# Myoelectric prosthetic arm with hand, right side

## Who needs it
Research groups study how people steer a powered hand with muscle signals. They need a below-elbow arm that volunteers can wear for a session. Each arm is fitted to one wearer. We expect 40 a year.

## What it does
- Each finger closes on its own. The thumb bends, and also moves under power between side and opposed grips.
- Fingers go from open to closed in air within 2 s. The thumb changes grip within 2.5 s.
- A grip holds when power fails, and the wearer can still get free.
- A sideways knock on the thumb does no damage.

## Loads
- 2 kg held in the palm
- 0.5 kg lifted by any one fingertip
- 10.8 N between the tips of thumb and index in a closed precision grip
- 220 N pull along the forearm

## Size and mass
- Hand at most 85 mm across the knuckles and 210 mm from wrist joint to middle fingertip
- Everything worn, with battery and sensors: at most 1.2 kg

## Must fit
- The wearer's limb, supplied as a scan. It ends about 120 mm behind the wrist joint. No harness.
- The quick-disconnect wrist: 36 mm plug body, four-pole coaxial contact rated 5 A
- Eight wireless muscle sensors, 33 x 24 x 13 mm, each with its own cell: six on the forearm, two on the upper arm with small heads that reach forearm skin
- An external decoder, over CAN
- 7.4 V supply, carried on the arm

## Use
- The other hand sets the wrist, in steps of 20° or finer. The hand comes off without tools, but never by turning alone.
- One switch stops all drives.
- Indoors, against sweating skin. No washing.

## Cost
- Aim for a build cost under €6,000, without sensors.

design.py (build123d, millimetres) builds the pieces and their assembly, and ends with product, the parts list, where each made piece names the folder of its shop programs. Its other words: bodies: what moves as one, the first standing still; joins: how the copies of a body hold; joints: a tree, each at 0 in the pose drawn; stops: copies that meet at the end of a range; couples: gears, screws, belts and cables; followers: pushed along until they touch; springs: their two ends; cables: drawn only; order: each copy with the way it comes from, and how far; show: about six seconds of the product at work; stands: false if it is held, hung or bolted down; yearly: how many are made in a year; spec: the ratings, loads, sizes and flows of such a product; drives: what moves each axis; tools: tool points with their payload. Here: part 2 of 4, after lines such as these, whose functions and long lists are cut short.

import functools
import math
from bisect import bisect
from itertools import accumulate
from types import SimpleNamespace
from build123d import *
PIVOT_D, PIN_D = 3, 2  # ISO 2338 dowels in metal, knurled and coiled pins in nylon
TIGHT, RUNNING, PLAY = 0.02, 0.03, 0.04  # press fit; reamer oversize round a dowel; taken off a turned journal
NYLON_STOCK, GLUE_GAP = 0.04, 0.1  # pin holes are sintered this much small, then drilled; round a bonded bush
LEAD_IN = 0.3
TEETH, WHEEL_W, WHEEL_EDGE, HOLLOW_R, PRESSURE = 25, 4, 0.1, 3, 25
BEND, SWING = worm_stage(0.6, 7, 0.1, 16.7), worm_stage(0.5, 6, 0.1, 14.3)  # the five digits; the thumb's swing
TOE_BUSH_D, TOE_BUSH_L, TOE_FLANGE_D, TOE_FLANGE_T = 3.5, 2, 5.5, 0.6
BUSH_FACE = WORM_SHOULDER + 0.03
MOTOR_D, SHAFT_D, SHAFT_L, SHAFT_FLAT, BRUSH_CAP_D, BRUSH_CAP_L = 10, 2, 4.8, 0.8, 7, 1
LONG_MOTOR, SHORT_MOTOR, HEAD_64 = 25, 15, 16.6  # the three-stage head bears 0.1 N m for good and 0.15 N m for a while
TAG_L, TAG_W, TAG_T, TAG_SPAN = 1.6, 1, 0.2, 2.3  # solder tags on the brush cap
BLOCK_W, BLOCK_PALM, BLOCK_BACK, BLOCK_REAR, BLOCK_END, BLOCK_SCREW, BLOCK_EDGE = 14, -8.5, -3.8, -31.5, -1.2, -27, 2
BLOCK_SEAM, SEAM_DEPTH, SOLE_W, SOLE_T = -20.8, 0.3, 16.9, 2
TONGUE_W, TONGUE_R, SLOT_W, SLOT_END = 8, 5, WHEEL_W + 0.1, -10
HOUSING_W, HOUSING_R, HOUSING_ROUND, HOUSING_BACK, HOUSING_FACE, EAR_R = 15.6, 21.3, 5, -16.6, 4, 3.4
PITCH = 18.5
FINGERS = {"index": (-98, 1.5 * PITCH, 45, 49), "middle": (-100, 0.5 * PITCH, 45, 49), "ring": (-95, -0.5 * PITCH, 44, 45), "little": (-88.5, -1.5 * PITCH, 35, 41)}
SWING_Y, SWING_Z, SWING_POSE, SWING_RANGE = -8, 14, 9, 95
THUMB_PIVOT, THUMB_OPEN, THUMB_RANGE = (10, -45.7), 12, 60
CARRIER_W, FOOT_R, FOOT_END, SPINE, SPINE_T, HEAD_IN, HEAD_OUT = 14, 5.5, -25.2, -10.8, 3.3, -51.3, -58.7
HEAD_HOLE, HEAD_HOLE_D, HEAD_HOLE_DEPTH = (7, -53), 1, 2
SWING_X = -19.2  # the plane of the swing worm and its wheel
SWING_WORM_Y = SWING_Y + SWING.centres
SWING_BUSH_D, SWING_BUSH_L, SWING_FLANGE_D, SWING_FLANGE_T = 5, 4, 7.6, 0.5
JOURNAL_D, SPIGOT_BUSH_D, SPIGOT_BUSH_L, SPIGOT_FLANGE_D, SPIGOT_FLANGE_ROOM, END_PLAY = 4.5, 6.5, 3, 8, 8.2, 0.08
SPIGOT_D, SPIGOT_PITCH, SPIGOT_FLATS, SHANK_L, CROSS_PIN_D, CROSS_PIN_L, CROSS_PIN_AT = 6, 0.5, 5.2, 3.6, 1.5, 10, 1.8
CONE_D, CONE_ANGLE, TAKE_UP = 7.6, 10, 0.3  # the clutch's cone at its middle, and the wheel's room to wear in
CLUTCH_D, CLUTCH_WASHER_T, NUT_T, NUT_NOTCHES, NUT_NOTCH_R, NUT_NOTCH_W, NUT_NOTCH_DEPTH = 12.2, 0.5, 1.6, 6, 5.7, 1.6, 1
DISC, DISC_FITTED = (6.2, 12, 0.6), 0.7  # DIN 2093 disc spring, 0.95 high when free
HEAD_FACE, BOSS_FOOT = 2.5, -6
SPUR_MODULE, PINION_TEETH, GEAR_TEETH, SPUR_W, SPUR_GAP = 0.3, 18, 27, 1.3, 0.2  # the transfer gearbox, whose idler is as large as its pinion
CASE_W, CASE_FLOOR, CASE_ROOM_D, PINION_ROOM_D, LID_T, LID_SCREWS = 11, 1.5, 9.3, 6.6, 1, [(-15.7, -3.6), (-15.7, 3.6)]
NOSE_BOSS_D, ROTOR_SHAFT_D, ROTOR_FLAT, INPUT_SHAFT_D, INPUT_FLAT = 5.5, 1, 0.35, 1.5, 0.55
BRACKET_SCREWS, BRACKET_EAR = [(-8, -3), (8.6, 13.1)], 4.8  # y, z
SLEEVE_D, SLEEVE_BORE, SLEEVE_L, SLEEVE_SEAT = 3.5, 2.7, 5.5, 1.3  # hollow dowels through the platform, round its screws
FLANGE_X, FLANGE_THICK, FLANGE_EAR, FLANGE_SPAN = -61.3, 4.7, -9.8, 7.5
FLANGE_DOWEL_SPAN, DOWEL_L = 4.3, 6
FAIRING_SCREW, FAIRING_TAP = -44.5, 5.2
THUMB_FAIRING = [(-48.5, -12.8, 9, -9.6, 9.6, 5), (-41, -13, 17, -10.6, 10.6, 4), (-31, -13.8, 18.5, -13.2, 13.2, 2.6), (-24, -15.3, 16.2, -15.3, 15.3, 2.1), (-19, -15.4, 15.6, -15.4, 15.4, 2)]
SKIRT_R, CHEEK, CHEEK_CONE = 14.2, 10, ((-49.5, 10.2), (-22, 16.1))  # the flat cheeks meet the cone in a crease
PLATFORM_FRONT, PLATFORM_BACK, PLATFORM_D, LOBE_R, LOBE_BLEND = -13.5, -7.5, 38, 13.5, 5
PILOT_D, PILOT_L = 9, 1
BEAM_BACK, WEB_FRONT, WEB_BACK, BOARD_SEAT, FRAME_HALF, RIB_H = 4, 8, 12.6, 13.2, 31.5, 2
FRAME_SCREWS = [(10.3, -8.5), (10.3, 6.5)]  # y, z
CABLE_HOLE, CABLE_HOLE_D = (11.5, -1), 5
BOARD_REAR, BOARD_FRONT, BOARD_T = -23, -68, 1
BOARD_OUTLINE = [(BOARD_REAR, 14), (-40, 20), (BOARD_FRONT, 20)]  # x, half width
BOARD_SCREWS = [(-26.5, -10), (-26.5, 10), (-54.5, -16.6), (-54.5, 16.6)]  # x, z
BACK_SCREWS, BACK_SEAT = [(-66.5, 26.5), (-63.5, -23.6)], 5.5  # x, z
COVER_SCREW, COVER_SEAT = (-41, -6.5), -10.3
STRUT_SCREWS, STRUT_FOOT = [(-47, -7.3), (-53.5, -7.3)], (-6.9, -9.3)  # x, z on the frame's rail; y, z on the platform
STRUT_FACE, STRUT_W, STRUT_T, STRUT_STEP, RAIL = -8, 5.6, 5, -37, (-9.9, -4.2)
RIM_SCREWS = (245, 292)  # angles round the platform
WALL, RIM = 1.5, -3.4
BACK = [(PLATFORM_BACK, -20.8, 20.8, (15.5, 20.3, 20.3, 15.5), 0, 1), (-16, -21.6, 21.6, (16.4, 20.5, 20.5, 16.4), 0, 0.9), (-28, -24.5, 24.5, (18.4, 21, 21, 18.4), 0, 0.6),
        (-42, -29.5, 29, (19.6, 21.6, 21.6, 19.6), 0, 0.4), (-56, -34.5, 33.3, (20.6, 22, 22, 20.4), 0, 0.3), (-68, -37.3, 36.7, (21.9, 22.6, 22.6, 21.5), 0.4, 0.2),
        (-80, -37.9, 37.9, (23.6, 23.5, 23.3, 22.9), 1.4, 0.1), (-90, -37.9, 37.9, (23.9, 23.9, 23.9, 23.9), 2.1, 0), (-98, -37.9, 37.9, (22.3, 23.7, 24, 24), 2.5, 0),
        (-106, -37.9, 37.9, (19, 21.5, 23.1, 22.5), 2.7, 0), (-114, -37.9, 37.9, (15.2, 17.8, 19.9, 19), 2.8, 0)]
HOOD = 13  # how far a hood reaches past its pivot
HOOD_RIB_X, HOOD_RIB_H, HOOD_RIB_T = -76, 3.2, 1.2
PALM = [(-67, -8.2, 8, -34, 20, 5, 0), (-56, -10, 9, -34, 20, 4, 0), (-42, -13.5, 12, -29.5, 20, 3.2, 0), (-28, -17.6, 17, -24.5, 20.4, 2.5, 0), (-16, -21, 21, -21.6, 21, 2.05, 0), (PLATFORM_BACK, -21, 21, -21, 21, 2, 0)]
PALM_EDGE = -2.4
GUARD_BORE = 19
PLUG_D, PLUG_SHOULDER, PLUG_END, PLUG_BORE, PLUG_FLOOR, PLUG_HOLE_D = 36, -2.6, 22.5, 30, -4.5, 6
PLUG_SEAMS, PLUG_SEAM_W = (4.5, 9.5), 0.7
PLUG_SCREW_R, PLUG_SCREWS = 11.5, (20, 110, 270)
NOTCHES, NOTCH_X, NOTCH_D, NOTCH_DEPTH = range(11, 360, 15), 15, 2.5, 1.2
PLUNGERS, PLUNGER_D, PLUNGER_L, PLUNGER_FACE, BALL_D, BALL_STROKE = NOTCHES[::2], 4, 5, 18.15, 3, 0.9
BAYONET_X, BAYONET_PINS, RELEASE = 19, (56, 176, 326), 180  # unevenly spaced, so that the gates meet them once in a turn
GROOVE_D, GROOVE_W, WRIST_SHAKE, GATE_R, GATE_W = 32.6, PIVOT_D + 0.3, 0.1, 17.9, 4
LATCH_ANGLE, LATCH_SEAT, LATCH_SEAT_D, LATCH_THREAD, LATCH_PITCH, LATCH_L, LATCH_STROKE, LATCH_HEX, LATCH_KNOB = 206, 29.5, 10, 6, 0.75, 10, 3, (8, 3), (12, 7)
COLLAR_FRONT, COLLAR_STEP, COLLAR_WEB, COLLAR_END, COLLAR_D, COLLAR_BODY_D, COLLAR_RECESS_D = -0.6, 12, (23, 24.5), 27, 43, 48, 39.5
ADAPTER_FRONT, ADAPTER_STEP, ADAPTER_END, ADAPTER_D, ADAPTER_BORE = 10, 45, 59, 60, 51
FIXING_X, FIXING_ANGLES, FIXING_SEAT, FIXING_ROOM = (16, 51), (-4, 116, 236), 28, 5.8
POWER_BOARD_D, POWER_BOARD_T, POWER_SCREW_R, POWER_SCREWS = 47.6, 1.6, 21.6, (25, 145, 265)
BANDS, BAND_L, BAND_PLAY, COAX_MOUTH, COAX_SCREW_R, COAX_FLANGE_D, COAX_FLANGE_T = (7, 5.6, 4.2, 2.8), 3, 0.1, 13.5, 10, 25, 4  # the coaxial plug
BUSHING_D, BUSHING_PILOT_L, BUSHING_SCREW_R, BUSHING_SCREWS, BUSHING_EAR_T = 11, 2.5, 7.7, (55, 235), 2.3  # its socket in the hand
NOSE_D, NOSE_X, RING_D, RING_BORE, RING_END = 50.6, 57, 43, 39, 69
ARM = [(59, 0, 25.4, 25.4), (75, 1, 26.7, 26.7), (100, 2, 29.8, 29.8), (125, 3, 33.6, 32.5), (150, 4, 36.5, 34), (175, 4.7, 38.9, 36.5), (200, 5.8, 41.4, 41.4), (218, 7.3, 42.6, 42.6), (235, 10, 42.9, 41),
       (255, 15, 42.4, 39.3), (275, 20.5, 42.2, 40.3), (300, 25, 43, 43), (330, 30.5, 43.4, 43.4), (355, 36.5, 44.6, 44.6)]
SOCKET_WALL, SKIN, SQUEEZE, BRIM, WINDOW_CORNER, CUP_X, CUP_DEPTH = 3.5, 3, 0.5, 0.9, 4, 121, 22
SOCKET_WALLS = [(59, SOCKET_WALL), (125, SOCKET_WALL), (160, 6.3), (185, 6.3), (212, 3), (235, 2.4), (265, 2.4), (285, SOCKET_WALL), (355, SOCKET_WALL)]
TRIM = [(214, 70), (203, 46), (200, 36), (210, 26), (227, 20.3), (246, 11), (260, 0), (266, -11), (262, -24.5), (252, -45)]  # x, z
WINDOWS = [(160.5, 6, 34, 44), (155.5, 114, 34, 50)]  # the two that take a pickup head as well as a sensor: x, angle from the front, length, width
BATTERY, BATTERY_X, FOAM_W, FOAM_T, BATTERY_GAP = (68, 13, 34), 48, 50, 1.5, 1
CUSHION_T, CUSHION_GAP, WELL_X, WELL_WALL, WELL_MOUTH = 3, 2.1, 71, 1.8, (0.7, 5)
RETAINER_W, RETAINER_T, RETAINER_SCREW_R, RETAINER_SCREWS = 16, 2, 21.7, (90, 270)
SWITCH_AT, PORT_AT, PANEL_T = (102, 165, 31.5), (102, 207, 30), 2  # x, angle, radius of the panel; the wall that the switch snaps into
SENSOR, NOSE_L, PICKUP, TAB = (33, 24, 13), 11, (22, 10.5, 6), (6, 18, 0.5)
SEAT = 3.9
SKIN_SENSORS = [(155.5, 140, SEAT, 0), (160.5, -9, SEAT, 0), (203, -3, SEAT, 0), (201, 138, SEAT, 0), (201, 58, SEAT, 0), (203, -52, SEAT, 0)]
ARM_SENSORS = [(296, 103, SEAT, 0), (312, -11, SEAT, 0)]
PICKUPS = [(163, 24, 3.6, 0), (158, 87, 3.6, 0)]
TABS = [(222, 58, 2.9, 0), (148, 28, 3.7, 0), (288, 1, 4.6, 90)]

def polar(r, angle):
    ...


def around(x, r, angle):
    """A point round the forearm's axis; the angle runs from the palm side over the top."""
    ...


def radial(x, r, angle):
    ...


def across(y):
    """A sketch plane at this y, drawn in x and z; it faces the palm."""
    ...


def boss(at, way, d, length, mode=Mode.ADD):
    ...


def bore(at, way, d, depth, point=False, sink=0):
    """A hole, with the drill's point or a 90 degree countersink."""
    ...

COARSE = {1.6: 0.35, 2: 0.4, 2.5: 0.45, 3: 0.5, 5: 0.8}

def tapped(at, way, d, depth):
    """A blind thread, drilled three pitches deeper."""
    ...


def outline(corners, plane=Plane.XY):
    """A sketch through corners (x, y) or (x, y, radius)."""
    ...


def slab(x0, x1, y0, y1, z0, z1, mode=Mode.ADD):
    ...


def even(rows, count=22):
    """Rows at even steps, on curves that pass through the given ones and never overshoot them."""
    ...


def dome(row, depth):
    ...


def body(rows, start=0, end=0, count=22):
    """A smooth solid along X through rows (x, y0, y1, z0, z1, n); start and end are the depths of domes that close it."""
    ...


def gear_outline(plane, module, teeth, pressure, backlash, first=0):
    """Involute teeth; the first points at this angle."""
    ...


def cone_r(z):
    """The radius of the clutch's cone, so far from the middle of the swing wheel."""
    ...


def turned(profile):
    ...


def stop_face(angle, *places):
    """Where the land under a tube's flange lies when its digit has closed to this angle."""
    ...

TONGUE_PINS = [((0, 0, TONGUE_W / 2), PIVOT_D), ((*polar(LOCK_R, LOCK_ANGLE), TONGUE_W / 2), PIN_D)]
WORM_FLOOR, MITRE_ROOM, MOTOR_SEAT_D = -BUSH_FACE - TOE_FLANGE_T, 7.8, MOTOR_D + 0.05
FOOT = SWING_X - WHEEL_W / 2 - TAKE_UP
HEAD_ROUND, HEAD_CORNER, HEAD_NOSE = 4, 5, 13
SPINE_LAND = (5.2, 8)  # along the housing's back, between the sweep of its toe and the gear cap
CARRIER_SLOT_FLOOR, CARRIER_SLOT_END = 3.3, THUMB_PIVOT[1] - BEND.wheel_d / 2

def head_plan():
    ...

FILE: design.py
def make_thumb_carrier():
    """The nose of its tongue is the thumb's closing stop; the housing's back opens flat onto a land on its spine."""
    (r, y), inner = THUMB_PIVOT, SPINE + SPINE_T
    high, low = ((r + a, y + b) for a, b in stop_face(THUMB_OPEN + THUMB_RANGE, 3.5, 8))
    land = [tuple(Vector(THUMB_PIVOT) + Vector(HOUSING_BACK - 0.01, along).rotate(Axis.Z, -THUMB_OPEN))[:2] for along in SPINE_LAND]
    with BuildPart() as part:
        extrude(head_plan(), HEAD_IN - HEAD_OUT)
        fillet(part.faces().sort_by(Axis.Y)[0].edges(), HEAD_ROUND)
        spine = [(SPINE, HEAD_IN - 1), (inner + 2.3, HEAD_IN - 1), (inner + 2.3, HEAD_IN), (inner, HEAD_IN, 2.2), (inner, -41.3, 6), *land,
                 (-3.6, -28.1, 4), (2, FOOT_END), (-7, FOOT_END), (SPINE, -41, 10)]
        add(split(extrude(outline(spine), CARRIER_W / 2, both=True, mode=Mode.PRIVATE), across(HEAD_IN), Keep.BOTTOM, Mode.PRIVATE))
        boss((0, FOOT_END, 0), (0, 1, 0), 2 * FOOT_R, FOOT - FOOT_END)
        extrude(outline([(2.6, FOOT_END), (6.1, FOOT_END + 1.2), (6.1, FOOT_END)]), CARRIER_W, both=True, mode=Mode.SUBTRACT)
        shoulder = Vector(THUMB_PIVOT) + Vector(polar(TONGUE_R, 40))
        tongue = [(r - TONGUE_R - 1.7, HEAD_IN), (r - TONGUE_R, HEAD_IN, 1.6), (r - TONGUE_R, y), (shoulder.X, shoulder.Y), (*high, 2), (low[0], HEAD_IN, 0.6), (r, HEAD_IN), (r, HEAD_IN - 1)]
        extrude(outline(tongue), TONGUE_W / 2, both=True)
        with Locations(THUMB_PIVOT):
            Cylinder(TONGUE_R, TONGUE_W)
        with BuildSketch(Plane.YZ.offset(CARRIER_SLOT_FLOOR)):
            SlotCenterPoint((y, 0), (CARRIER_SLOT_END, 0), SLOT_W)
        extrude(amount=BEND.wheel_d, mode=Mode.SUBTRACT)
        for at, d in TONGUE_PINS:
            bore(Vector(THUMB_PIVOT) + at, (0, 0, -1), d - TIGHT, TONGUE_W, sink=(d + 2 * LEAD_IN) * (d == PIVOT_D))
        bore((*HEAD_HOLE, CARRIER_W / 2), (0, 0, -1), HEAD_HOLE_D, HEAD_HOLE_DEPTH, point=True)
        bore((0, HEAD_OUT, 0), (0, 1, 0), PIVOT_D - TIGHT, HEAD_IN - HEAD_OUT, sink=PIVOT_D + 2 * LEAD_IN)
        bore((0, FOOT, 0), (0, -1, 0), SPIGOT_D, 8, sink=SPIGOT_D + 2 * LEAD_IN)
        bore((0, FOOT - CROSS_PIN_AT, FOOT_R), (0, 0, -1), CROSS_PIN_D, 2 * FOOT_R)
        bore((SPINE, FAIRING_SCREW, 0), (1, 0, 0), 2, FAIRING_TAP)
    return part.part


# The spigot, from its thrust face, which is level with the platform
JOURNAL_END, SPIGOT_TAP = -SWING_FLANGE_T - SPIGOT_BUSH_L - END_PLAY, 5.3
CONE_MIDDLE, SPIGOT_SEAT = PLATFORM_FRONT - SWING_X, PLATFORM_FRONT - FOOT
WASHER_SEAT = CONE_MIDDLE - WHEEL_W / 2 - CLUTCH_WASHER_T
NUT_SEAT, CONE_START, SPIGOT_END = WASHER_SEAT - 2 * DISC_FITTED, CONE_MIDDLE - WHEEL_W / 2 + TAKE_UP, SPIGOT_SEAT + SHANK_L
SPIGOT_THREAD_L, JOURNAL_R, SHANK_R = NUT_SEAT + DISC_FITTED, (JOURNAL_D - PLAY) / 2, (SPIGOT_D + TIGHT) / 2
SPIGOT = [(0, JOURNAL_END), (JOURNAL_R - LEAD_IN, JOURNAL_END), (JOURNAL_R, JOURNAL_END + LEAD_IN), (JOURNAL_R, 0), (SPIGOT_D / 2, 0), (SPIGOT_D / 2, CONE_START),
          *[(cone_r(z - CONE_MIDDLE), z) for z in (CONE_START, SPIGOT_SEAT)], (SHANK_R, SPIGOT_SEAT), (SHANK_R, SPIGOT_END - LEAD_IN), (SHANK_R - 0.15, SPIGOT_END), (0, SPIGOT_END)]


def make_spigot():
    """Pressed and pinned in the carrier. Its shoulder and an end washer hold the thumb both ways at the platform's bush, and the far pin floats"""
    with BuildPart() as part:
        revolve(outline(SPIGOT, Plane.XZ), Axis.Z)
        for y0, y1 in ((-SPIGOT_D, -SPIGOT_FLATS / 2), (SPIGOT_FLATS / 2, SPIGOT_D)):
            slab(-SPIGOT_D, SPIGOT_D, y0, y1, 0, CONE_START, Mode.SUBTRACT)
        tapped((0, 0, JOURNAL_END), (0, 0, 1), 2.5, SPIGOT_TAP)
        bore((0, SPIGOT_D, SPIGOT_SEAT + CROSS_PIN_AT), (0, -1, 0), CROSS_PIN_D, 2 * SPIGOT_D)
    return part.part


def make_clutch_washer():
    """Keyed on the spigot's flats, so that the slipping wheel turns neither springs nor nut"""
    with BuildPart() as part:
        with BuildSketch():
            Circle(CLUTCH_D / 2)
        extrude(amount=CLUTCH_WASHER_T)
        with BuildSketch():
            Circle(SPIGOT_D / 2 + 0.1)
            Rectangle(CLUTCH_D, SPIGOT_FLATS + 0.15, mode=Mode.INTERSECT)
        extrude(amount=CLUTCH_WASHER_T, mode=Mode.SUBTRACT)
    return part.part


def make_clutch_nut():
    """With the palm cover off, a hook key reaches its notches and sets the clutch"""
    with BuildPart() as part:
        with BuildSketch():
            Circle(CLUTCH_D / 2)
        extrude(amount=NUT_T)
        Hole(SPIGOT_D / 2)
        with BuildSketch():
            with PolarLocations(CLUTCH_D / 2, NUT_NOTCHES):
                SlotCenterToCenter(CLUTCH_D - 2 * NUT_NOTCH_R, NUT_NOTCH_W)
        extrude(amount=NUT_NOTCH_DEPTH, mode=Mode.SUBTRACT)
    return part.part


SLEEVE_R = (SLEEVE_D - TIGHT) / 2
SLEEVE = [(SLEEVE_BORE / 2, 0), (SLEEVE_R - 0.12, 0), (SLEEVE_R, -LEAD_IN), (SLEEVE_R, -SLEEVE_L), (SLEEVE_BORE / 2, -SLEEVE_L)]


def make_dowel_sleeve():
    return turned(SLEEVE)


# The transfer gearbox: the gearhead's axis is its z, and gearhead and motor stand on z = 0.
IDLER_X = -SPUR_MODULE * (GEAR_TEETH + PINION_TEETH) / 2
PINION_X = IDLER_X - SPUR_MODULE * PINION_TEETH
SPUR_TOP = -CASE_FLOOR - SPUR_GAP
CASE_DEPTH = SPUR_W + SPUR_GAP - SPUR_TOP


def case_plan():
    half = CASE_W / 2
    return outline([(half, -half, 5), (half, half, 5), (PINION_X - half, half, 2), (PINION_X - half, -half, 2)])


def make_transfer_case():
    """Folds the swing's motor back beside its gearhead"""
    with BuildPart() as part:
        extrude(case_plan(), -CASE_DEPTH)
        with BuildSketch(Plane.XY.offset(-CASE_FLOOR)):
            Circle(CASE_ROOM_D / 2)
            SlotCenterPoint((PINION_X / 2, 0), (0, 0), PINION_ROOM_D)
        extrude(amount=-CASE_DEPTH, mode=Mode.SUBTRACT)
        for x, d in ((0, NOSE_BOSS_D + TIGHT), (IDLER_X, PIN_D - TIGHT), (PINION_X, NOSE_BOSS_D + TIGHT)):
            bore((x, 0, 0), (0, 0, -1), d, CASE_FLOOR, sink=(d + 2 * LEAD_IN) * (x != IDLER_X))
        for at in LID_SCREWS:
            bore((*at, 0), (0, 0, -1), 1.6, CASE_DEPTH)
    return part.part


def make_transfer_lid():
    with BuildPart() as part:
        extrude(case_plan(), LID_T)
        with Locations(*LID_SCREWS):
            Hole(0.9)
        with Locations((IDLER_X, 0)):
            Hole(PIN_D / 2 + 0.05)
    return part.part


LUG_FACE = SWING_Z + BUSH_FACE + TOE_FLANGE_T
BRACKET_LEVELS = (SWING_X - 6, SWING_X - 3.2, PLATFORM_FRONT - BRACKET_EAR, SWING_X + SWING.worm_d / 2 + 0.3)  # tops of boss, lug, ears and trough


def make_worm_housing(bored=True):
    """Carries the swing drive and the far bush of its worm."""
    plane, y = Plane.YZ.offset(PLATFORM_FRONT), SWING_WORM_Y
    (top, lug, ear, floor), lug_end = BRACKET_LEVELS, LUG_FACE + TOE_BUSH_L
    (near_y, near_z), (far_y, far_z) = BRACKET_SCREWS
    plan = [(near_y - 3, BOSS_FOOT, 2.5), (y + 6.2, BOSS_FOOT), (y + 6.2, far_z - 2.8, 1.6), (far_y + 2.8, far_z - 2.8, 2.2), (far_y + 2.8, far_z + 1.5, 2), (y + 2.7, lug_end), (y - 2.8, lug_end),
            (y - 2.8, HEAD_FACE + 1, 1.6), (y - 6.2, HEAD_FACE + 1), (near_y - 3, near_z + 1.8, 2)]
    with BuildPart() as part:
        extrude(outline(plan, plane), top - PLATFORM_FRONT)
        slab(top, ear, -15, y - 6.2, -10, 30, Mode.SUBTRACT)
        slab(top, ear, -15, 15, HEAD_FACE + 1, LUG_FACE, Mode.SUBTRACT)
        slab(top, ear, y + 2.7, 15, LUG_FACE, 30, Mode.SUBTRACT)
        slab(top, lug, -15, 15, LUG_FACE, 30, Mode.SUBTRACT)
        trough = [(-15, HEAD_FACE + 1), (y + 4.6, HEAD_FACE + 1, 1.6), (y + 4.6, LUG_FACE - 3.2), (15, LUG_FACE - 3.2), (15, LUG_FACE), (-15, LUG_FACE)]
        extrude(outline(trough, Plane.YZ.offset(floor)), -10, mode=Mode.SUBTRACT)
        for d, end in ((MOTOR_SEAT_D, HEAD_FACE), (SWING.worm_d + 0.4, HEAD_FACE + 3), (TOE_BUSH_D, lug_end)) * bored:
            bore((SWING_X, y, BOSS_FOOT), (0, 0, 1), d, end - BOSS_FOOT, sink=d + 2 * LEAD_IN)
        for at in BRACKET_SCREWS:
            bore((PLATFORM_FRONT, *at), (-1, 0, 0), 2.5, BRACKET_EAR)
            bore((PLATFORM_FRONT, *at), (-1, 0, 0), SLEEVE_D, SLEEVE_SEAT)
    return part.part


FLANGE_SCREWS, FLANGE_DOWELS = ([(FLANGE_X - FLANGE_THICK / 2, SWING_Z + side * span) for side in (-1, 1)] for span in (FLANGE_SPAN, FLANGE_DOWEL_SPAN))


def make_thumb_flange():
    z, half = SWING_Z, FLANGE_SPAN + 2.5
    side = [(BLOCK_BACK, half), (FLANGE_EAR, half), (FLANGE_EAR, 5, 2), (SWING_Y - 4.3, 2.2, 3)]
    with BuildPart() as part:
        extrude(outline([(c[0], z + s * c[1], *c[2:]) for s in (1, -1) for c in side[::s]], Plane.YZ.offset(FLANGE_X)), -FLANGE_THICK)
        bore((FLANGE_X, SWING_Y, z), (-1, 0, 0), SWING_BUSH_D, FLANGE_THICK, sink=SWING_BUSH_D + 0.6)
        for x, z in FLANGE_SCREWS:
            bore((x, BLOCK_BACK, z), (0, -1, 0), 2.2, 7)
        for x, z in FLANGE_DOWELS:
            bore((x, BLOCK_BACK, z), (0, -1, 0), PIN_D + TIGHT, DOWEL_L / 2, point=True, sink=PIN_D + 2 * LEAD_IN)
    return part.part


def make_thumb_fairing():
    """Its x runs along the swing axis and its y toward the thumb."""
    top, foot, half = THUMB_FAIRING[0][0], THUMB_FAIRING[-1][0], HOUSING_W / 2 + 0.6
    (nose, _), (_, hem_r) = CHEEK_CONE
    with BuildPart() as cheeks:
        revolve(outline([(nose, 0), *CHEEK_CONE, (foot + 1, hem_r), (foot + 1, 0)]), Axis.X)
        slab(nose, foot + 1, 0, 25, -CHEEK, CHEEK)
        slab(nose, foot + 1, -25, 0, -25, 25)
    with BuildPart() as part:
        add(body(THUMB_FAIRING, count=10))
        add(cheeks.part, mode=Mode.INTERSECT)
        slab(top, foot, SPINE, -3, -CARRIER_W / 2 - 0.15, CARRIER_W / 2 + 0.15, Mode.SUBTRACT)
        slab(top, THUMB_PIVOT[1] + HOUSING_R + 1, SPINE + SPINE_T - 0.3, 25, -half, half, Mode.SUBTRACT)
        revolve(outline([(-38, 0), (-38, 9), (-30, 11.8), (-23.9, SKIRT_R), (foot, SKIRT_R), (foot, 0)]), Axis.X, mode=Mode.SUBTRACT)
        extrude(outline([(0, 0), polar(30, 83), polar(40, 160), polar(30, 232)], Plane.YZ.offset(-37.5)), 20, mode=Mode.SUBTRACT)  # clears the swing drive
        for start, angles in ((SWING_X - SWING.worm_d / 2 - 1, (225, 248)), (foot - 1, (69, 85))):  # its worm's hub, and its ear on the way in
            extrude(outline([(0, 0), *[polar(30, angle) for angle in angles]], Plane.YZ.offset(start)), 10, mode=Mode.SUBTRACT)
        bore((FAIRING_SCREW, SPINE - 2.2, 0), (0, 1, 0), 2.2, 3, sink=4.5)
    return part.part


# ---- Palm

FINGER_SCREWS = [(x - BLOCK_SCREW, z) for x, z, *_ in FINGERS.values()]
PLATFORM_SCREWS = [*FRAME_SCREWS, *BRACKET_SCREWS, STRUT_FOOT]
RIM_X = (PLATFORM_FRONT + PLATFORM_BACK) / 2
RIM_SEAT = BACK[0][2] + 0.6


def make_palm_frame():
    index, middle, ring, little = (x - 5 for x, z in FINGER_SCREWS)
    step, rail_end = little + 10, COVER_SCREW[0] + 3
    beam = [(index, FRAME_HALF, 2), (index, PITCH - 1, 3), (middle, PITCH - 4, 2), (middle, 2.5, 2), (ring, 2.5, 2.2), (ring, 2.3 - PITCH, 2), (little, 2.3 - PITCH, 2.2), (little, -FRAME_HALF, 2), (step, -FRAME_HALF, 3),
            (step, RAIL[0], 2.2), (rail_end, RAIL[0], 2.4), (rail_end, RAIL[1], 2.4), (FLANGE_X, RAIL[1], 2.2), (FLANGE_X, FRAME_HALF, 3)]
    (_, low), (_, high) = FRAME_SCREWS
    web = [(PLATFORM_FRONT, low - 2.8), (-52, -19.5, 5), (-66, -19.5, 2), (-66, 19.5, 2), (-52, 19.5, 5), (-24, 13, 5), (-19, high + 2.8, 3), (PLATFORM_FRONT, high + 2.8),
           (PLATFORM_FRONT, high - 2.8), (-24, high - 2.8, 5), (-50, 13.3, 3), (FLANGE_X, 13.3, 2.2), (FLANGE_X, -14, 2.2), (-48, -14, 3), (-24, low + 2.8, 5), (PLATFORM_FRONT, low + 2.8)]
    with BuildPart() as riser:
        extrude(outline(beam, across(WEB_FRONT)), WEB_FRONT - BEAM_BACK)
        extrude(outline(web, across(WEB_FRONT)), WEB_FRONT - BEAM_BACK, mode=Mode.INTERSECT)
    with BuildPart() as part:
        extrude(outline(beam, across(BEAM_BACK)), BEAM_BACK - BLOCK_BACK)
        add(riser.part)
        extrude(outline(web, across(WEB_BACK)), WEB_BACK - WEB_FRONT)
        rib = (PITCH - SOLE_W - 0.1) / 2
        for x, end, z in ((index, index + 9.5, PITCH), (ring + 2.5, ring + 9.5, 0), (little + 2.5, little + 9.5, -PITCH)):  # ribs that square the knuckle blocks
            slab(x, end, BLOCK_BACK - RIB_H, BLOCK_BACK, z - rib, z + rib)
        for x, z in BOARD_SCREWS:
            boss((x, WEB_BACK, z), (0, 1, 0), 4.5, BOARD_SEAT - WEB_BACK)
            tapped((x, BOARD_SEAT, z), (0, -1, 0), 2, BOARD_SEAT - WEB_FRONT + 0.8)
        for d, places in ((2.5, FINGER_SCREWS + STRUT_SCREWS), (2, [*FLANGE_SCREWS, *BACK_SCREWS, COVER_SCREW])):
            for x, z in places:
                tapped((x, BLOCK_BACK, z), (0, 1, 0), d, BEAM_BACK - BLOCK_BACK + 2 * COARSE[d])
        for at in FRAME_SCREWS:
            tapped((PLATFORM_FRONT, *at), (-1, 0, 0), 2.5, 7)
            bore((PLATFORM_FRONT, *at), (-1, 0, 0), SLEEVE_D, SLEEVE_SEAT)
        for x, z in FLANGE_DOWELS:
            bore((x, BLOCK_BACK, z), (0, 1, 0), PIN_D - TIGHT, DOWEL_L - 1, point=True, sink=PIN_D + 2 * LEAD_IN)
    return part.part


def make_palm_strut():
    """Ties the frame to the platform on the palm side of the swing drive, so that the hand stands on three screws"""
    (y, z), front = STRUT_FOOT, STRUT_SCREWS[-1][0] - 3.5
    low, high = z - STRUT_W / 2, z + STRUT_W / 2
    plan = [(PLATFORM_FRONT, low), (front, low, 2), (front, RAIL[1], 2), (STRUT_STEP, RAIL[1], 5), (STRUT_STEP + 8, high, 5), (PLATFORM_FRONT, high)]
    with BuildPart() as part:
        extrude(outline(plan, across(BLOCK_BACK)), BLOCK_BACK - y + STRUT_T / 2)
        slab(front, STRUT_STEP + 3, y - STRUT_T, STRUT_FACE, low, 0, Mode.SUBTRACT)
        slab(STRUT_STEP, PLATFORM_FRONT, y + STRUT_T / 2, 0, low, 0, Mode.SUBTRACT)
        for x, across_z in STRUT_SCREWS:
            bore((x, STRUT_FACE, across_z), (0, 1, 0), 2.7, STRUT_T, sink=5.6)
        bore((COVER_SCREW[0], STRUT_FACE, COVER_SCREW[1]), (0, 1, 0), 2.2, STRUT_T)
        tapped((PLATFORM_FRONT, y, z), (-1, 0, 0), 2.5, 6)
    return part.part


def make_platform():
    thick, lobe, toward = PLATFORM_BACK - PLATFORM_FRONT, Vector(SWING_Y, SWING_Z), math.degrees(math.atan2(SWING_Z, SWING_Y))
    a, b = PLATFORM_D / 2 + LOBE_BLEND, LOBE_R + LOBE_BLEND
    spread = math.degrees(math.acos((a * a + lobe.length**2 - b * b) / (2 * a * lobe.length)))
    blends, rim, crest = [Vector(polar(a, toward + side * spread)) for side in (-1, 1)], PLATFORM_D / 2 / a, LOBE_R / b
    with BuildPart() as part:
        with BuildSketch(Plane.YZ.offset(PLATFORM_FRONT)):
            with BuildLine():
                ThreePointArc(blends[0] * rim, polar(PLATFORM_D / 2, toward + 180), blends[1] * rim)
                ThreePointArc(lobe + (blends[0] - lobe) * crest, polar(lobe.length + LOBE_R, toward), lobe + (blends[1] - lobe) * crest)
                for centre, side in zip(blends, (1, -1)):
                    RadiusArc(centre * rim, lobe + (centre - lobe) * crest, side * LOBE_BLEND)
            make_face()
        extrude(amount=thick)
        bore((PLATFORM_FRONT, SWING_Y, SWING_Z), (1, 0, 0), SPIGOT_FLANGE_ROOM, SWING_FLANGE_T)
        bore((PLATFORM_FRONT + SWING_FLANGE_T, SWING_Y, SWING_Z), (1, 0, 0), SPIGOT_BUSH_D, thick, sink=SPIGOT_BUSH_D + 2 * LEAD_IN)
        for at in FRAME_SCREWS + BRACKET_SCREWS:
            bore((PLATFORM_FRONT, *at), (1, 0, 0), SLEEVE_D, thick)
        bore((PLATFORM_BACK, *CABLE_HOLE), (-1, 0, 0), CABLE_HOLE_D, thick)
        bore((PLATFORM_BACK, 0, 0), (-1, 0, 0), PILOT_D, thick, sink=PILOT_D + 0.8)
        for at in PLATFORM_SCREWS:
            bore((PLATFORM_BACK, *at), (-1, 0, 0), 2.7, thick, sink=5.8)
        for angle in PLUG_SCREWS:
            bore(around(PLATFORM_BACK, PLUG_SCREW_R, angle), (-1, 0, 0), 3, thick)
        for angle in RIM_SCREWS:
            tapped(around(RIM_X, PLATFORM_D / 2, angle), around(0, -1, angle), 2, 5)
    return part.part

def back_section(x, z0, z1, *shape):
    """The back fairing's wall across the hand: a crown over each finger, which runs out into the round of the wrist."""
    *crowns, valley, rounding = shape
    turns = (-20, 0, 17, 33, 45, 55, 64, 71, 77, 82, 86, 90)
    sides = []
    for wall in (0, WALL):
        points = []
        for edge, outer, inner, other in ((z0, *crowns[:3]), (z1, *crowns[:0:-1])):
            side, wide, drop = math.copysign(1, edge), abs(edge) - wall, 1.1 * wall
            scale = abs(edge) / BACK[-1][2]
            hump = [(wide, -7), (wide, 0), (wide, 0.36 * outer), (wide - 0.1, 0.72 * outer - 0.3 * drop), (34.6 * scale - 0.6 * wall, outer - 1.4 - 0.85 * drop), (1.5 * PITCH * scale, outer - drop),
                    (22.5 * scale, outer - 0.35 * valley - drop), (PITCH * scale, (outer + inner) / 2 - valley - drop), (14.5 * scale, inner - 0.35 * valley - drop),
                    (0.5 * PITCH * scale, inner - drop), (4 * scale, inner - 0.35 * valley - drop), (0, (inner + other) / 2 - valley - drop)]
            arc = [(wide * math.cos(math.radians(t)), (BACK[0][2] - wall) * math.sin(math.radians(t))) for t in turns]
            half = [Vector(x, h[1] + (a[1] - h[1]) * rounding, side * (h[0] + (a[0] - h[0]) * rounding)) for h, a in zip(hump, arc)]
            points += half[-2::-1] if points else half
        run = [0, *accumulate([7, 8, 8, 6.5, 6.5, 5, 4, 4, 5, 5, 4][min(k, 21 - k)] for k in range(22))]
        sides.append(Edge.make_spline(points, parameters=run))
    return Wire([*sides, *(Edge.make_line(sides[0] @ t, sides[1] @ t) for t in (0, 1))])


def rim_screw_seat(angle):
    boss(around(RIM_X, PLATFORM_D / 2, angle), around(0, 1, angle), 5.6, RIM_SEAT - PLATFORM_D / 2)
    bore(around(RIM_X, RIM_SEAT, angle), around(0, -1, angle), 2.2, 4, sink=4.5)
    bore(around(RIM_X, RIM_SEAT, angle), around(0, 1, angle), 4.8, 1)


def make_back_fairing():
    rows = even([(x, z0, z1, *crowns, valley, rounding) for x, z0, z1, crowns, valley, rounding in BACK], 20)
    hoods = sorted((z, x) for x, z, *_ in FINGERS.values())
    with BuildPart() as part:
        add(Solid.make_loft([back_section(*row) for row in rows]))
        with BuildSketch(across(30)):
            with BuildLine():
                notches = [(hoods[0][1] - HOOD + 5, -39), *[(max(a[1], b[1]) - HOOD + 1.5, (a[0] + b[0]) / 2) for a, b in zip(hoods, hoods[1:])], (hoods[-1][1] - HOOD + 5, 39)]
                for (z, x), a, b in zip(hoods, notches, notches[1:]):
                    Spline(a, (x - HOOD + 1.2, z - 6), (x - HOOD, z), (x - HOOD + 1.2, z + 6), b)
                Polyline(notches[-1], (0, 39), (0, -39), notches[0])
            make_face()
        extrude(amount=30 - RIM, mode=Mode.INTERSECT)
        thumb_room = [(-67, RIM), (-60, 1, 5), (-45, 3.5), (-24, 8.5, 10), (PLATFORM_FRONT + 0.3, 9), (PLATFORM_FRONT + 0.3, 5.8), (0, 5.8), (0, RIM)]
        extrude(outline(thumb_room), 40, mode=Mode.SUBTRACT)
        extrude(outline([(-58, RIM), (-74, 4, 20), (-110, 6), (-110, RIM)]), -40, mode=Mode.SUBTRACT)
        for k, (a, b) in enumerate(zip(hoods, hoods[1:])):  # a rib under each valley
            ridge = [(x, (crowns[k] + crowns[k + 1]) / 2 - valley - WALL / 2) for x, _, _, *crowns, valley, _ in rows if max(a[1], b[1]) - HOOD + 3 < x < HOOD_RIB_X]
            extrude(outline([*ridge, *[(x, y - HOOD_RIB_H) for x, y in ridge[-2:0:-1]]], Plane.XY.offset((a[0] + b[0]) / 2)), HOOD_RIB_T / 2, both=True)
        for x, z in BACK_SCREWS:
            boss((x, BEAM_BACK, z), (0, 1, 0), 6.6, 15.6)
            bore((x, BEAM_BACK, z), (0, 1, 0), 2.2, 3)
            bore((x, BACK_SEAT, z), (0, 1, 0), 4.3, 20)
        rim_screw_seat(RIM_SCREWS[0])
    return part.part


def make_palm_cover():
    inside = [(x, y0 + WALL, y1 - WALL, z0 + WALL, z1 - WALL, n) for x, y0, y1, z0, z1, n, _ in PALM]
    ring, little = (FINGERS[f][0] - BLOCK_REAR + 0.3 for f in ("ring", "little"))
    skirt, (screw_x, screw_z) = THUMB_FAIRING[-1][0] + 0.4, COVER_SCREW
    with BuildPart() as room:
        add(body(inside, count=12))
        slab(-70, skirt, -30, -5.6, PALM_EDGE - WALL, 30, Mode.SUBTRACT)
    with BuildPart() as guard:  # round the swing wheel
        boss((skirt, SWING_Y, SWING_Z), (1, 0, 0), 2 * LOBE_R, PLATFORM_FRONT - 0.2 - skirt)
        slab(-30, 0, -30, -3, 4, 30, Mode.INTERSECT)
    with BuildPart() as part:
        add(body(PALM, count=12))
        plan = [(ring, PALM_EDGE), (skirt, PALM_EDGE), (skirt, 8), (PLATFORM_FRONT - 0.2, 8), (PLATFORM_FRONT - 0.2, 1), (PLATFORM_BACK - 0.1, 1), (PLATFORM_BACK - 0.1, -40), (little, -40), (little, -PITCH - 1.5), (ring, -PITCH - 1.5)]
        extrude(outline(plan, across(RIM - 0.5)), 30, mode=Mode.INTERSECT)
        add(room.part, mode=Mode.SUBTRACT)
        add(guard.part)
        bore((skirt, SWING_Y, SWING_Z), (1, 0, 0), GUARD_BORE, 12)
        boss((screw_x, STRUT_FACE, screw_z), (0, -1, 0), 6.4, 4.8)
        bore((screw_x, BLOCK_BACK, screw_z), (0, -1, 0), 2.2, 12)
        bore((screw_x, COVER_SEAT, screw_z), (0, -1, 0), 4.3, 6)
        rim_screw_seat(RIM_SCREWS[1])
    return part.part


# ---- Wrist and socket. Profiles are (x, radius).

PLUG_R = (PLUG_D - 0.05) / 2
GROOVE_TO = BAYONET_X + PIVOT_D / 2 + WRIST_SHAKE
GROOVE_FROM, GATE_FLOOR = GROOVE_TO - GROOVE_W, GROOVE_TO - 0.2
PLUG = [(PLATFORM_BACK - PILOT_L, PLUG_HOLE_D / 2), (PLATFORM_BACK - PILOT_L, (PILOT_D - PLAY) / 2), (PLATFORM_BACK, (PILOT_D - PLAY) / 2), (PLATFORM_BACK, PLATFORM_D / 2), (PLUG_SHOULDER, PLATFORM_D / 2), (PLUG_SHOULDER, PLUG_R),
        (GROOVE_FROM, PLUG_R), (GROOVE_FROM, GROOVE_D / 2), (GROOVE_TO, GROOVE_D / 2), (GROOVE_TO, PLUG_R), (PLUG_END - 1.2, PLUG_R), (PLUG_END, PLUG_R - 0.9),
        (PLUG_END, PLUG_BORE / 2), (PLUG_FLOOR, PLUG_BORE / 2), (PLUG_FLOOR, PLUG_HOLE_D / 2)]
COLLAR_BODY_R, RING_R = (COLLAR_BODY_D - 0.1) / 2, (ADAPTER_BORE - 0.1) / 2
COLLAR = [(COLLAR_FRONT, PLUG_D / 2 + 0.6), (COLLAR_FRONT, (COLLAR_D - 0.1) / 2), (COLLAR_STEP, (COLLAR_D - 0.1) / 2), (COLLAR_STEP, COLLAR_BODY_R - 0.5), (COLLAR_STEP + 0.5, COLLAR_BODY_R), (COLLAR_END, COLLAR_BODY_R),
          (COLLAR_END, COLLAR_RECESS_D / 2), (COLLAR_WEB[1], COLLAR_RECESS_D / 2), (COLLAR_WEB[1], COAX_FLANGE_D / 2 + LEAD_IN), (COLLAR_WEB[1] - LEAD_IN, COAX_FLANGE_D / 2),
          (COLLAR_WEB[0], COAX_FLANGE_D / 2), (COLLAR_WEB[0], PLUG_D / 2), (COLLAR_FRONT + 0.6, PLUG_D / 2)]
WRIST_WASHER = (PLUG_D + 0.6, COLLAR_D - 0.5, COLLAR_FRONT - PLUG_SHOULDER)
ADAPTER = [(ADAPTER_FRONT, COLLAR_D / 2), (ADAPTER_FRONT, ADAPTER_D / 2 - 0.8), (ADAPTER_FRONT + 0.8, ADAPTER_D / 2), (ADAPTER_END - 0.8, ADAPTER_D / 2), (ADAPTER_END, ADAPTER_D / 2 - 0.8), (ADAPTER_END, ADAPTER_BORE / 2 + 0.5),
           (ADAPTER_END - 0.5, ADAPTER_BORE / 2), (ADAPTER_STEP, ADAPTER_BORE / 2), (ADAPTER_STEP, COLLAR_BODY_D / 2), (COLLAR_STEP, COLLAR_BODY_D / 2), (COLLAR_STEP, COLLAR_D / 2 + 0.5), (COLLAR_STEP - 0.5, COLLAR_D / 2)]
END_RING = [(ADAPTER_STEP, RING_BORE / 2), (ADAPTER_STEP, RING_R - 0.4), (ADAPTER_STEP + 0.4, RING_R), (NOSE_X, RING_R), (NOSE_X, RING_D / 2), (RING_END - 0.5, RING_D / 2), (RING_END, RING_D / 2 - 0.5), (RING_END, RING_BORE / 2)]


def make_wrist_plug():
    with BuildPart() as part:
        revolve(outline(PLUG), Axis.X)
        for x in PLUG_SEAMS:
            revolve(outline([(x, PLUG_R - SEAM_DEPTH), (x + PLUG_SEAM_W, PLUG_R - SEAM_DEPTH), (x + PLUG_SEAM_W, PLUG_D), (x, PLUG_D)]), Axis.X, mode=Mode.SUBTRACT)
        for angle in NOTCHES:
            bore(around(NOTCH_X, PLUG_D / 2, angle), around(0, -1, angle), NOTCH_D, NOTCH_DEPTH, point=True)
        for angle in BAYONET_PINS:
            bore(around(PLUG_END, GATE_R, angle + RELEASE), (-1, 0, 0), GATE_W, PLUG_END - GATE_FLOOR)
        for r, angles, d in ((PLUG_SCREW_R, PLUG_SCREWS, 3.4), (BUSHING_SCREW_R, BUSHING_SCREWS, 2)):
            for angle in angles:
                bore(around(PLATFORM_BACK, r, angle), (1, 0, 0), d, 4)
        bore((PLATFORM_BACK, *CABLE_HOLE), (1, 0, 0), CABLE_HOLE_D, 4)
    return part.part


def make_wrist_washer():
    """Faced on both sides to within 0.02, since it sets the wrist's end shake."""
    return ring(*WRIST_WASHER)


def make_wrist_collar():
    with BuildPart() as part:
        revolve(outline(COLLAR), Axis.X)
        for angle in PLUNGERS:
            bore(around(NOTCH_X, 17, angle), around(0, 1, angle), PLUNGER_D - TIGHT, 8)
        for angle in BAYONET_PINS:
            bore(around(BAYONET_X, 17, angle), around(0, 1, angle), PIVOT_D - TIGHT, 8)
        for angle in FIXING_ANGLES:
            bore(around(FIXING_X[0], 17, angle), around(0, 1, angle), 3, 8)
        bore(around(BAYONET_X, 17, LATCH_ANGLE), around(0, 1, LATCH_ANGLE), LATCH_THREAD, 8)
        for angle in POWER_SCREWS:
            tapped(around(COLLAR_END, POWER_SCREW_R, angle), (-1, 0, 0), 2, 5.5)
    return part.part


def make_adapter():
    """Six headed screws draw it down on collar and end ring, which carry the threads."""
    with BuildPart() as part:
        revolve(outline(ADAPTER), Axis.X)
        for x in FIXING_X:
            for angle in FIXING_ANGLES:
                bore(around(x, FIXING_SEAT, angle), around(0, -1, angle), 3.1, 5)
                bore(around(x, FIXING_SEAT, angle), around(0, 1, angle), FIXING_ROOM, 3)
        bore(around(BAYONET_X, LATCH_SEAT, LATCH_ANGLE), around(0, -1, LATCH_ANGLE), LATCH_THREAD + 0.4, 7)
        bore(around(BAYONET_X, LATCH_SEAT, LATCH_ANGLE), around(0, 1, LATCH_ANGLE), LATCH_SEAT_D, 3)
    return part.part


def make_end_ring():
    with BuildPart() as part:
        revolve(outline(END_RING), Axis.X)
        for angle in FIXING_ANGLES:
            bore(around(FIXING_X[1], 19, angle), around(0, 1, angle), 3, 8)
        for angle in RETAINER_SCREWS:
            tapped(around(ADAPTER_STEP, RETAINER_SCREW_R, angle), (1, 0, 0), 2, 4.5)
    return part.part


def make_battery_retainer():
    """Bars the end ring, so that the battery lies between two cushions"""
    with BuildPart() as part:
        boss((ADAPTER_STEP, 0, 0), (-1, 0, 0), COLLAR_BODY_D - 0.6, RETAINER_T)
        boss((ADAPTER_STEP, 0, 0), (1, 0, 0), RING_BORE - 0.5, BATTERY_X - CUSHION_GAP - ADAPTER_STEP)
        slab(0, BATTERY_X, -RETAINER_W / 2, RETAINER_W / 2, -30, 30, Mode.INTERSECT)
        for side in (-1, 1):  # ribs
            rib = [(ADAPTER_STEP - RETAINER_T, -18), (ADAPTER_STEP - RETAINER_T - 2.5, -8), (ADAPTER_STEP - RETAINER_T - 2.5, 8), (ADAPTER_STEP - RETAINER_T, 18)]
            extrude(outline(rib, across(side * 3)), 1, both=True)
        for angle in RETAINER_SCREWS:
            bore(around(ADAPTER_STEP, RETAINER_SCREW_R, angle), (-1, 0, 0), 2.2, RETAINER_T)
    return part.part


@functools.cache
def curve(*rows):
    return even(rows, 300)


def read_off(table, x):
    """The table's values at x, on a smooth curve through its rows."""
    rows = curve(*table)
    k = min(max(bisect([r[0] for r in rows], x), 1), len(rows) - 1)
    t = (x - rows[k - 1][0]) / (rows[k][0] - rows[k - 1][0])
    return [a + (b - a) * t for a, b in zip(rows[k - 1][1:], rows[k][1:])]


def oval(x, y0, y1, z0, z1, n):
    return Wire(Edge.make_spline([(x, y1 * y, (z0 + z1 + (z1 - z0) * z) / 2) for y, z in (polar(1, 15 * k - 60) for k in range(24))], periodic=True, parameters=list(range(25))))


def forearm(x0, x1, under=0, cup=0, inside=False):
    """The socket's outer or inner form, or what lies so far under it; cup is the depth of a round front end."""
    def row(x, at):
        (z, high, wide), deep = read_off(ARM, at), under + inside * read_off(SOCKET_WALLS, at)[0]
        return x, deep - wide, wide - deep, z - high + deep, z + high - deep, 2

    rows = [row(x0, x0 + cup), *[row(x := x0 + cup + (x1 - x0 - cup) * k / 24, x) for k in range(1, 25)]]
    return Solid.make_loft([oval(*r) for r in even((dome(rows[0], cup) if cup else rows[:1]) + rows[1:], 30 if cup else 22)])


def on_arm(x, angle, under, turn=0):
    """A plane that lies along the arm, so far under the socket's outside; its x points to the elbow."""
    def spot(x, angle):
        (z, high, wide), (a, b) = read_off(ARM, x), polar(1, angle)
        return Vector(x, (under - wide) * a, z + (high - under) * b)

    along, round_it = spot(x + 12, angle) - spot(x - 12, angle), spot(x, angle + 1) - spot(x, angle - 1)
    return Plane(Plane(spot(x, angle), x_dir=along, z_dir=along.cross(round_it)).location * Rot(0, 0, turn))


def pocket(plane, length, width, corner, height, mode=Mode.SUBTRACT):
    with BuildSketch(plane, mode=Mode.PRIVATE) as sketch:
        RectangleRounded(length, width, corner)
    extrude(sketch.sketch, height, mode=mode)


def panel(at):
    return radial(at[0], at[2], at[1])


def battery_section(x, gap):
    y, z = BATTERY[1] / 2 + gap, BATTERY[2] / 2 + gap
    return outline([(a, b, 3 + gap) for a, b in ((-y, -z), (y, -z), (y, z), (-y, z))], Plane.YZ.offset(x))


def make_socket():
    end, floor = max(x for x, z in TRIM) + 4, BATTERY_X + BATTERY[0] + CUSHION_GAP
    with BuildPart() as chamber:  # for switch, connector and leads, on both sides of the battery's closed well
        add(forearm(RING_END, CUP_X + 8, SOCKET_WALL))
        add(forearm(CUP_X - SOCKET_WALL, CUP_X + CUP_DEPTH + 12, 0.5, CUP_DEPTH + SOCKET_WALL), mode=Mode.SUBTRACT)
        extrude(battery_section(WELL_X, BATTERY_GAP + WELL_WALL), BATTERY[0], mode=Mode.SUBTRACT)
        slab(WELL_X, CUP_X + 8, -WELL_WALL / 2, WELL_WALL / 2, -40, 40, Mode.SUBTRACT)
        for at, size in ((SWITCH_AT, (26, 19)), (PORT_AT, (14, 14))):
            pocket(panel(at).offset(-SOCKET_WALL - 1), *size, 3, 8)
    with BuildPart() as part:
        add(forearm(ADAPTER_END, end))
        add(forearm(CUP_X, end + 2, 0, CUP_DEPTH, inside=True), mode=Mode.SUBTRACT)
        with BuildSketch(Plane.XZ):
            with BuildLine():
                Spline(*TRIM)
                Polyline(TRIM[-1], (end + 10, TRIM[-1][1]), (end + 10, TRIM[0][1]), TRIM[0])
            make_face()
        extrude(amount=60, both=True, mode=Mode.SUBTRACT)
        fillet(part.faces().filter_by(GeomType.EXTRUSION).edges(), BRIM)
        boss((NOSE_X, 0, 0), (1, 0, 0), NOSE_D, ADAPTER_END - NOSE_X)
        with BuildSketch(panel(SWITCH_AT)):
            RectangleRounded(26, 19, 3)
        extrude(amount=-SOCKET_WALL - 1)
        pocket(panel(SWITCH_AT), 22, 16, 1, 5)
        boss(panel(PORT_AT).origin, -panel(PORT_AT).z_dir, 14, SOCKET_WALL)
        bore(panel(PORT_AT).origin, panel(PORT_AT).z_dir, 13, 5)
        bore((NOSE_X, 0, 0), (1, 0, 0), RING_D + 2 * GLUE_GAP, RING_END + 1 - NOSE_X, sink=RING_D + 1.4)
        add(chamber.part, mode=Mode.SUBTRACT)
        extrude(battery_section(WELL_X, BATTERY_GAP), floor - WELL_X, mode=Mode.SUBTRACT)
        loft([battery_section(WELL_X, BATTERY_GAP + WELL_MOUTH[0]), battery_section(WELL_X + WELL_MOUTH[1], BATTERY_GAP)], ruled=True, mode=Mode.SUBTRACT)
        for x, angle, length, width in WINDOWS:
            pocket(on_arm(x, angle, SEAT).offset(-22), length, width, WINDOW_CORNER, 32)
        for at in SKIN_SENSORS:
            pocket(on_arm(*at).offset(-9), SENSOR[0] + 1, SENSOR[1] + 1, WINDOW_CORNER, 19)
        pocket(panel(SWITCH_AT).offset(-8), 22.5, 13, 0.2, 8 - PANEL_T)
        pocket(panel(SWITCH_AT).offset(-8), 19.3, 13, 0.2, 10)
        bore(panel(PORT_AT).origin, -panel(PORT_AT).z_dir, 8.2, 8)
    return part.part


def make_limb():
    """The wearer's arm, which the socket hangs on and the sensors are stuck to. It swells into the windows."""
    with BuildPart() as swellings:
        for x, angle, length, width in WINDOWS:
            pocket(on_arm(x, angle, SEAT).offset(-22), length - 1, width - 1, WINDOW_CORNER, 32, Mode.ADD)
        add(forearm(CUP_X, TRIM[0][0], SKIN), mode=Mode.INTERSECT)
    with BuildPart() as part:
        add(forearm(CUP_X + 0.4, ARM[-1][0], -SQUEEZE, CUP_DEPTH, inside=True))
        add(swellings.part)
        for at in SKIN_SENSORS:
            pocket(on_arm(*at), *SENSOR[:2], WINDOW_CORNER, -7, Mode.ADD)
        for places, size in ((SKIN_SENSORS + ARM_SENSORS, SENSOR), (PICKUPS, PICKUP), (TABS, TAB)):
            for at in places:
                pocket(on_arm(*at), size[0] + 0.5, size[1] + 0.5, 0.5, 10)
    return part.part


def make_control_board():
    """Its y is the hand's -z."""
    with BuildPart() as part:
        extrude(outline([*BOARD_OUTLINE, *[(x, -y) for x, y in BOARD_OUTLINE[::-1]]]), BOARD_T)
        with Locations(*BOARD_SCREWS):
            Hole(1.1)
    return part.part


POWER_HOLES = [(p.Y, p.Z) for p in (around(0, POWER_SCREW_R, a) for a in POWER_SCREWS)]
COAX_HOLES = [(0, side * COAX_SCREW_R) for side in (-1, 1)]
COAX_LEAD_D, POWER_HOLE_D = 6, 2.4  # the board floats on its screws, and the coaxial plug centres it


def make_power_board():
    with BuildPart() as part:
        with BuildSketch():
            Circle(POWER_BOARD_D / 2)
        extrude(amount=POWER_BOARD_T)
        Hole(COAX_LEAD_D / 2)
        with Locations(*POWER_HOLES):
            Hole(POWER_HOLE_D / 2)
        with Locations(*COAX_HOLES):
            Hole(1.1)
    return part.part


# ---- Bought parts

def hex_socket(top, across_flats, depth):
    with BuildSketch(Plane.XY.offset(top), mode=Mode.PRIVATE) as sketch:
        RegularPolygon(across_flats / 2, 6, major_radius=False)
    extrude(sketch.sketch, -depth, mode=Mode.SUBTRACT)


def shank(d, length):
    return [(d / 2, 0.12 * d - length), (0.38 * d, -length), (0, -length)]


def cap_screw(d, length):
    head, key = {1.6: (3, 1.5), 2: (3.8, 1.5), 3: (5.5, 2.5)}[d]
    with BuildPart() as part:
        revolve(outline([(0, d), (head / 2 - 0.15, d), (head / 2, 0.9 * d), (head / 2, 0), (d / 2, 0), *shank(d, length)], Plane.XZ), Axis.Z)
        hex_socket(d, key, 0.55 * d)
    return part.part


def sunk_screw(d, length):
    with BuildPart() as part:
        revolve(outline([(0, 0), (1.12 * d, 0), (d / 2, -0.62 * d), *shank(d, length)], Plane.XZ), Axis.Z)
        hex_socket(0, {2: 1.3, 2.5: 1.5}[d], 0.44 * d)
    return part.part


def button_screw(d, length):
    head, high, key = {2.5: (4.7, 1.4, 1.5), 3: (5.7, 1.65, 2)}[d]
    with BuildPart() as part:
        revolve(outline([(0, high), (0.22 * head, high), (0.46 * head, 0.4 * high), (head / 2, 0.15 * high), (head / 2, 0), (d / 2, 0), *shank(d, length)], Plane.XZ), Axis.Z)
        hex_socket(high, key, 0.35 * d)
    return part.part


def tapping_screw(d, length):
    with BuildPart() as part:
        revolve(outline([(0, 0.83 * d), (0.65 * d, 0.83 * d), (0.94 * d, 0.48 * d), (0.94 * d, 0), (d / 2, 0), (d / 2, 0.8 * d - length), (0.1 * d, -length), (0, -length)], Plane.XZ), Axis.Z)
        for a, b in ((0.5 * d, 0.1 * d), (0.1 * d, 0.5 * d)):
            slab(-a, a, -b, b, 0.39 * d, d, Mode.SUBTRACT)
    return part.part


def set_screw(d, length):
    with BuildPart() as part:
        revolve(outline([(0, 0), (d / 2, 0), *shank(d, length)], Plane.XZ), Axis.Z)
        hex_socket(0, 0.45 * d, 0.39 * length)
    return part.part


def dowel(d, length):
    return turned([(0, 0), (0.4 * d, 0), (d / 2, 0.1 * d), (d / 2, length - 0.1 * d), (0.4 * d, length), (0, length)])


def knurled_pin(d, length):
    """The knurl at its foot is drawn as a plain band"""
    r, crest, band = d / 2, d / 2 + TIGHT, 0.16 * length
    return turned([(0, 0), (0.8 * r, 0), (crest, 0.2), (crest, band), (r, band + 0.1), (r, length - 0.1 * d), (0.8 * r, length), (0, length)])


def ring(inside, outside, length):
    return turned([(inside / 2, 0), (outside / 2, 0), (outside / 2, length), (inside / 2, length)])


def motor_can(front, length):
    """A motor from this profile of its front back to the brush cap and its two tags."""
    cap = [(MOTOR_D / 2, BRUSH_CAP_L - length), (BRUSH_CAP_D / 2, BRUSH_CAP_L - length), (BRUSH_CAP_D / 2, -length), (0, -length)]
    with BuildPart() as part:
        revolve(outline([*front, *cap], Plane.XZ), Axis.Z)
        with Locations(*[(0, side * TAG_SPAN, -length - TAG_L / 2) for side in (-1, 1)]):
            Box(TAG_T, TAG_W, TAG_L)
    return part.part


HEAD_NOSE_PROFILE = [(0, -6), (SHAFT_D / 2 + 0.03, -6), (SHAFT_D / 2 + 0.03, 0), (MOTOR_D / 2 - LEAD_IN, 0), (MOTOR_D / 2, -LEAD_IN)]


def gearmotor(motor):
    """The shaft leaves along +Z from the face at z = 0."""
    r = MOTOR_D / 2
    return motor_can([*HEAD_NOSE_PROFILE, (r, 0.2 - HEAD_64), (r - 0.2, -HEAD_64), (r, -0.2 - HEAD_64)], HEAD_64 + motor)


def motor_shaft(d, start, shoulder, end, flat):
    """Its flat faces +X and runs from the shoulder to the end."""
    r = (d - RUNNING) / 2
    with BuildPart() as part:
        revolve(outline([(0, start), (r, start), (r, end - 0.1), (r - 0.1, end), (0, end)], Plane.XZ), Axis.Z)
        slab(flat, d, -r, r, shoulder, end, Mode.SUBTRACT)
    return part.part


def swing_gearhead():
    end, r = -HEAD_64 - CASE_FLOOR, INPUT_SHAFT_D / 2 + 0.03
    return turned([*HEAD_NOSE_PROFILE[1:], (MOTOR_D / 2, -HEAD_64), (NOSE_BOSS_D / 2, -HEAD_64), (NOSE_BOSS_D / 2, end), (r, end), (r, -6)])


def swing_motor():
    r = ROTOR_SHAFT_D / 2 + 0.03
    return motor_can([(0, -6), (r, -6), (r, CASE_FLOOR), (NOSE_BOSS_D / 2, CASE_FLOOR), (NOSE_BOSS_D / 2, 0), (MOTOR_D / 2, 0)], SHORT_MOTOR)


def spur_gear(teeth, hole, flat=0, first=0):
    """One with a D bore slides on by hand, up to the shoulder of its shaft's flat, and retaining compound keeps it there."""
    with BuildPart() as part:
        extrude(gear_outline(Plane.XY.offset(SPUR_TOP), SPUR_MODULE, teeth, 20, 0.025, first), -SPUR_W)
        with BuildSketch():
            Circle(hole / 2)
            if flat:
                split(bisect_by=Plane.YZ.offset(flat + RUNNING / 2), keep=Keep.BOTTOM)
        extrude(amount=-CASE_DEPTH, mode=Mode.SUBTRACT)
    return part.part


def disc_spring():
    """As it is fitted: its rim lies on z = 0."""
    inside, outside, thick = DISC
    return turned([(outside / 2, 0), (outside / 2, thick), (inside / 2, DISC_FITTED), (inside / 2, DISC_FITTED - thick)])


BALL_R = PLUG_R + math.sqrt(BALL_D**2 - NOTCH_D**2) / 2 + 0.01


def plunger():
    r = PLUNGER_D / 2
    return turned([(BALL_D / 2 + 0.02, 0), (r, 0), (r, PLUNGER_L), (0, PLUNGER_L), (0, 3.2), (BALL_D / 2 + 0.02, 3.2)])


def latch_body():
    """An indexing plunger; its hexagon bears on z = 0."""
    with BuildPart() as part:
        with BuildSketch():
            RegularPolygon(LATCH_HEX[0] / 2, 6, major_radius=False)
        extrude(amount=LATCH_HEX[1])
        boss((0, 0, 0), (0, 0, -1), LATCH_THREAD, LATCH_L)
        Hole((PIVOT_D + PLAY) / 2)
    return part.part


def latch_pin():
    """Pin and knob. The spring, and the rest in which a quarter turn parks it, lie inside the unit."""
    r, tip, neck, (knob_d, knob_h) = PIVOT_D / 2, -LATCH_L - LATCH_STROKE, LATCH_HEX[1], LATCH_KNOB
    return turned([(0, tip), (r - 0.2, tip), (r, tip + 0.2), (r, neck), (knob_d / 3, neck), (knob_d / 3, neck + knob_h / 3, 1), (knob_d / 2, neck + 0.6 * knob_h, 0.8), (knob_d / 2, neck + knob_h, 2), (0, neck + knob_h)])


def bands(top, play=0):
    """The four contact bands, stepping down from this height; each step is a lead-in."""
    steps = [(d / 2 + play, top - k * BAND_L - down - 3 * play) for k, d in enumerate(BANDS) for down in (0.7, BAND_L)]
    tip = steps[-1][1] - 0.5
    return [*steps, (BANDS[-1] / 2 - 0.5, tip), (0, tip)]


def coaxial_plug():
    r = (COAX_FLANGE_D - TIGHT) / 2
    with BuildPart() as part:
        revolve(outline([(0, 0), (r, 0), (r, 0.2 - COAX_FLANGE_T), (r - 0.2, -COAX_FLANGE_T), (BANDS[0] / 2, -COAX_FLANGE_T), *bands(COAX_MOUTH - COLLAR_END)[1:]], Plane.XZ), Axis.Z)
        with Locations(*COAX_HOLES):
            Hole(1)
    return part.part
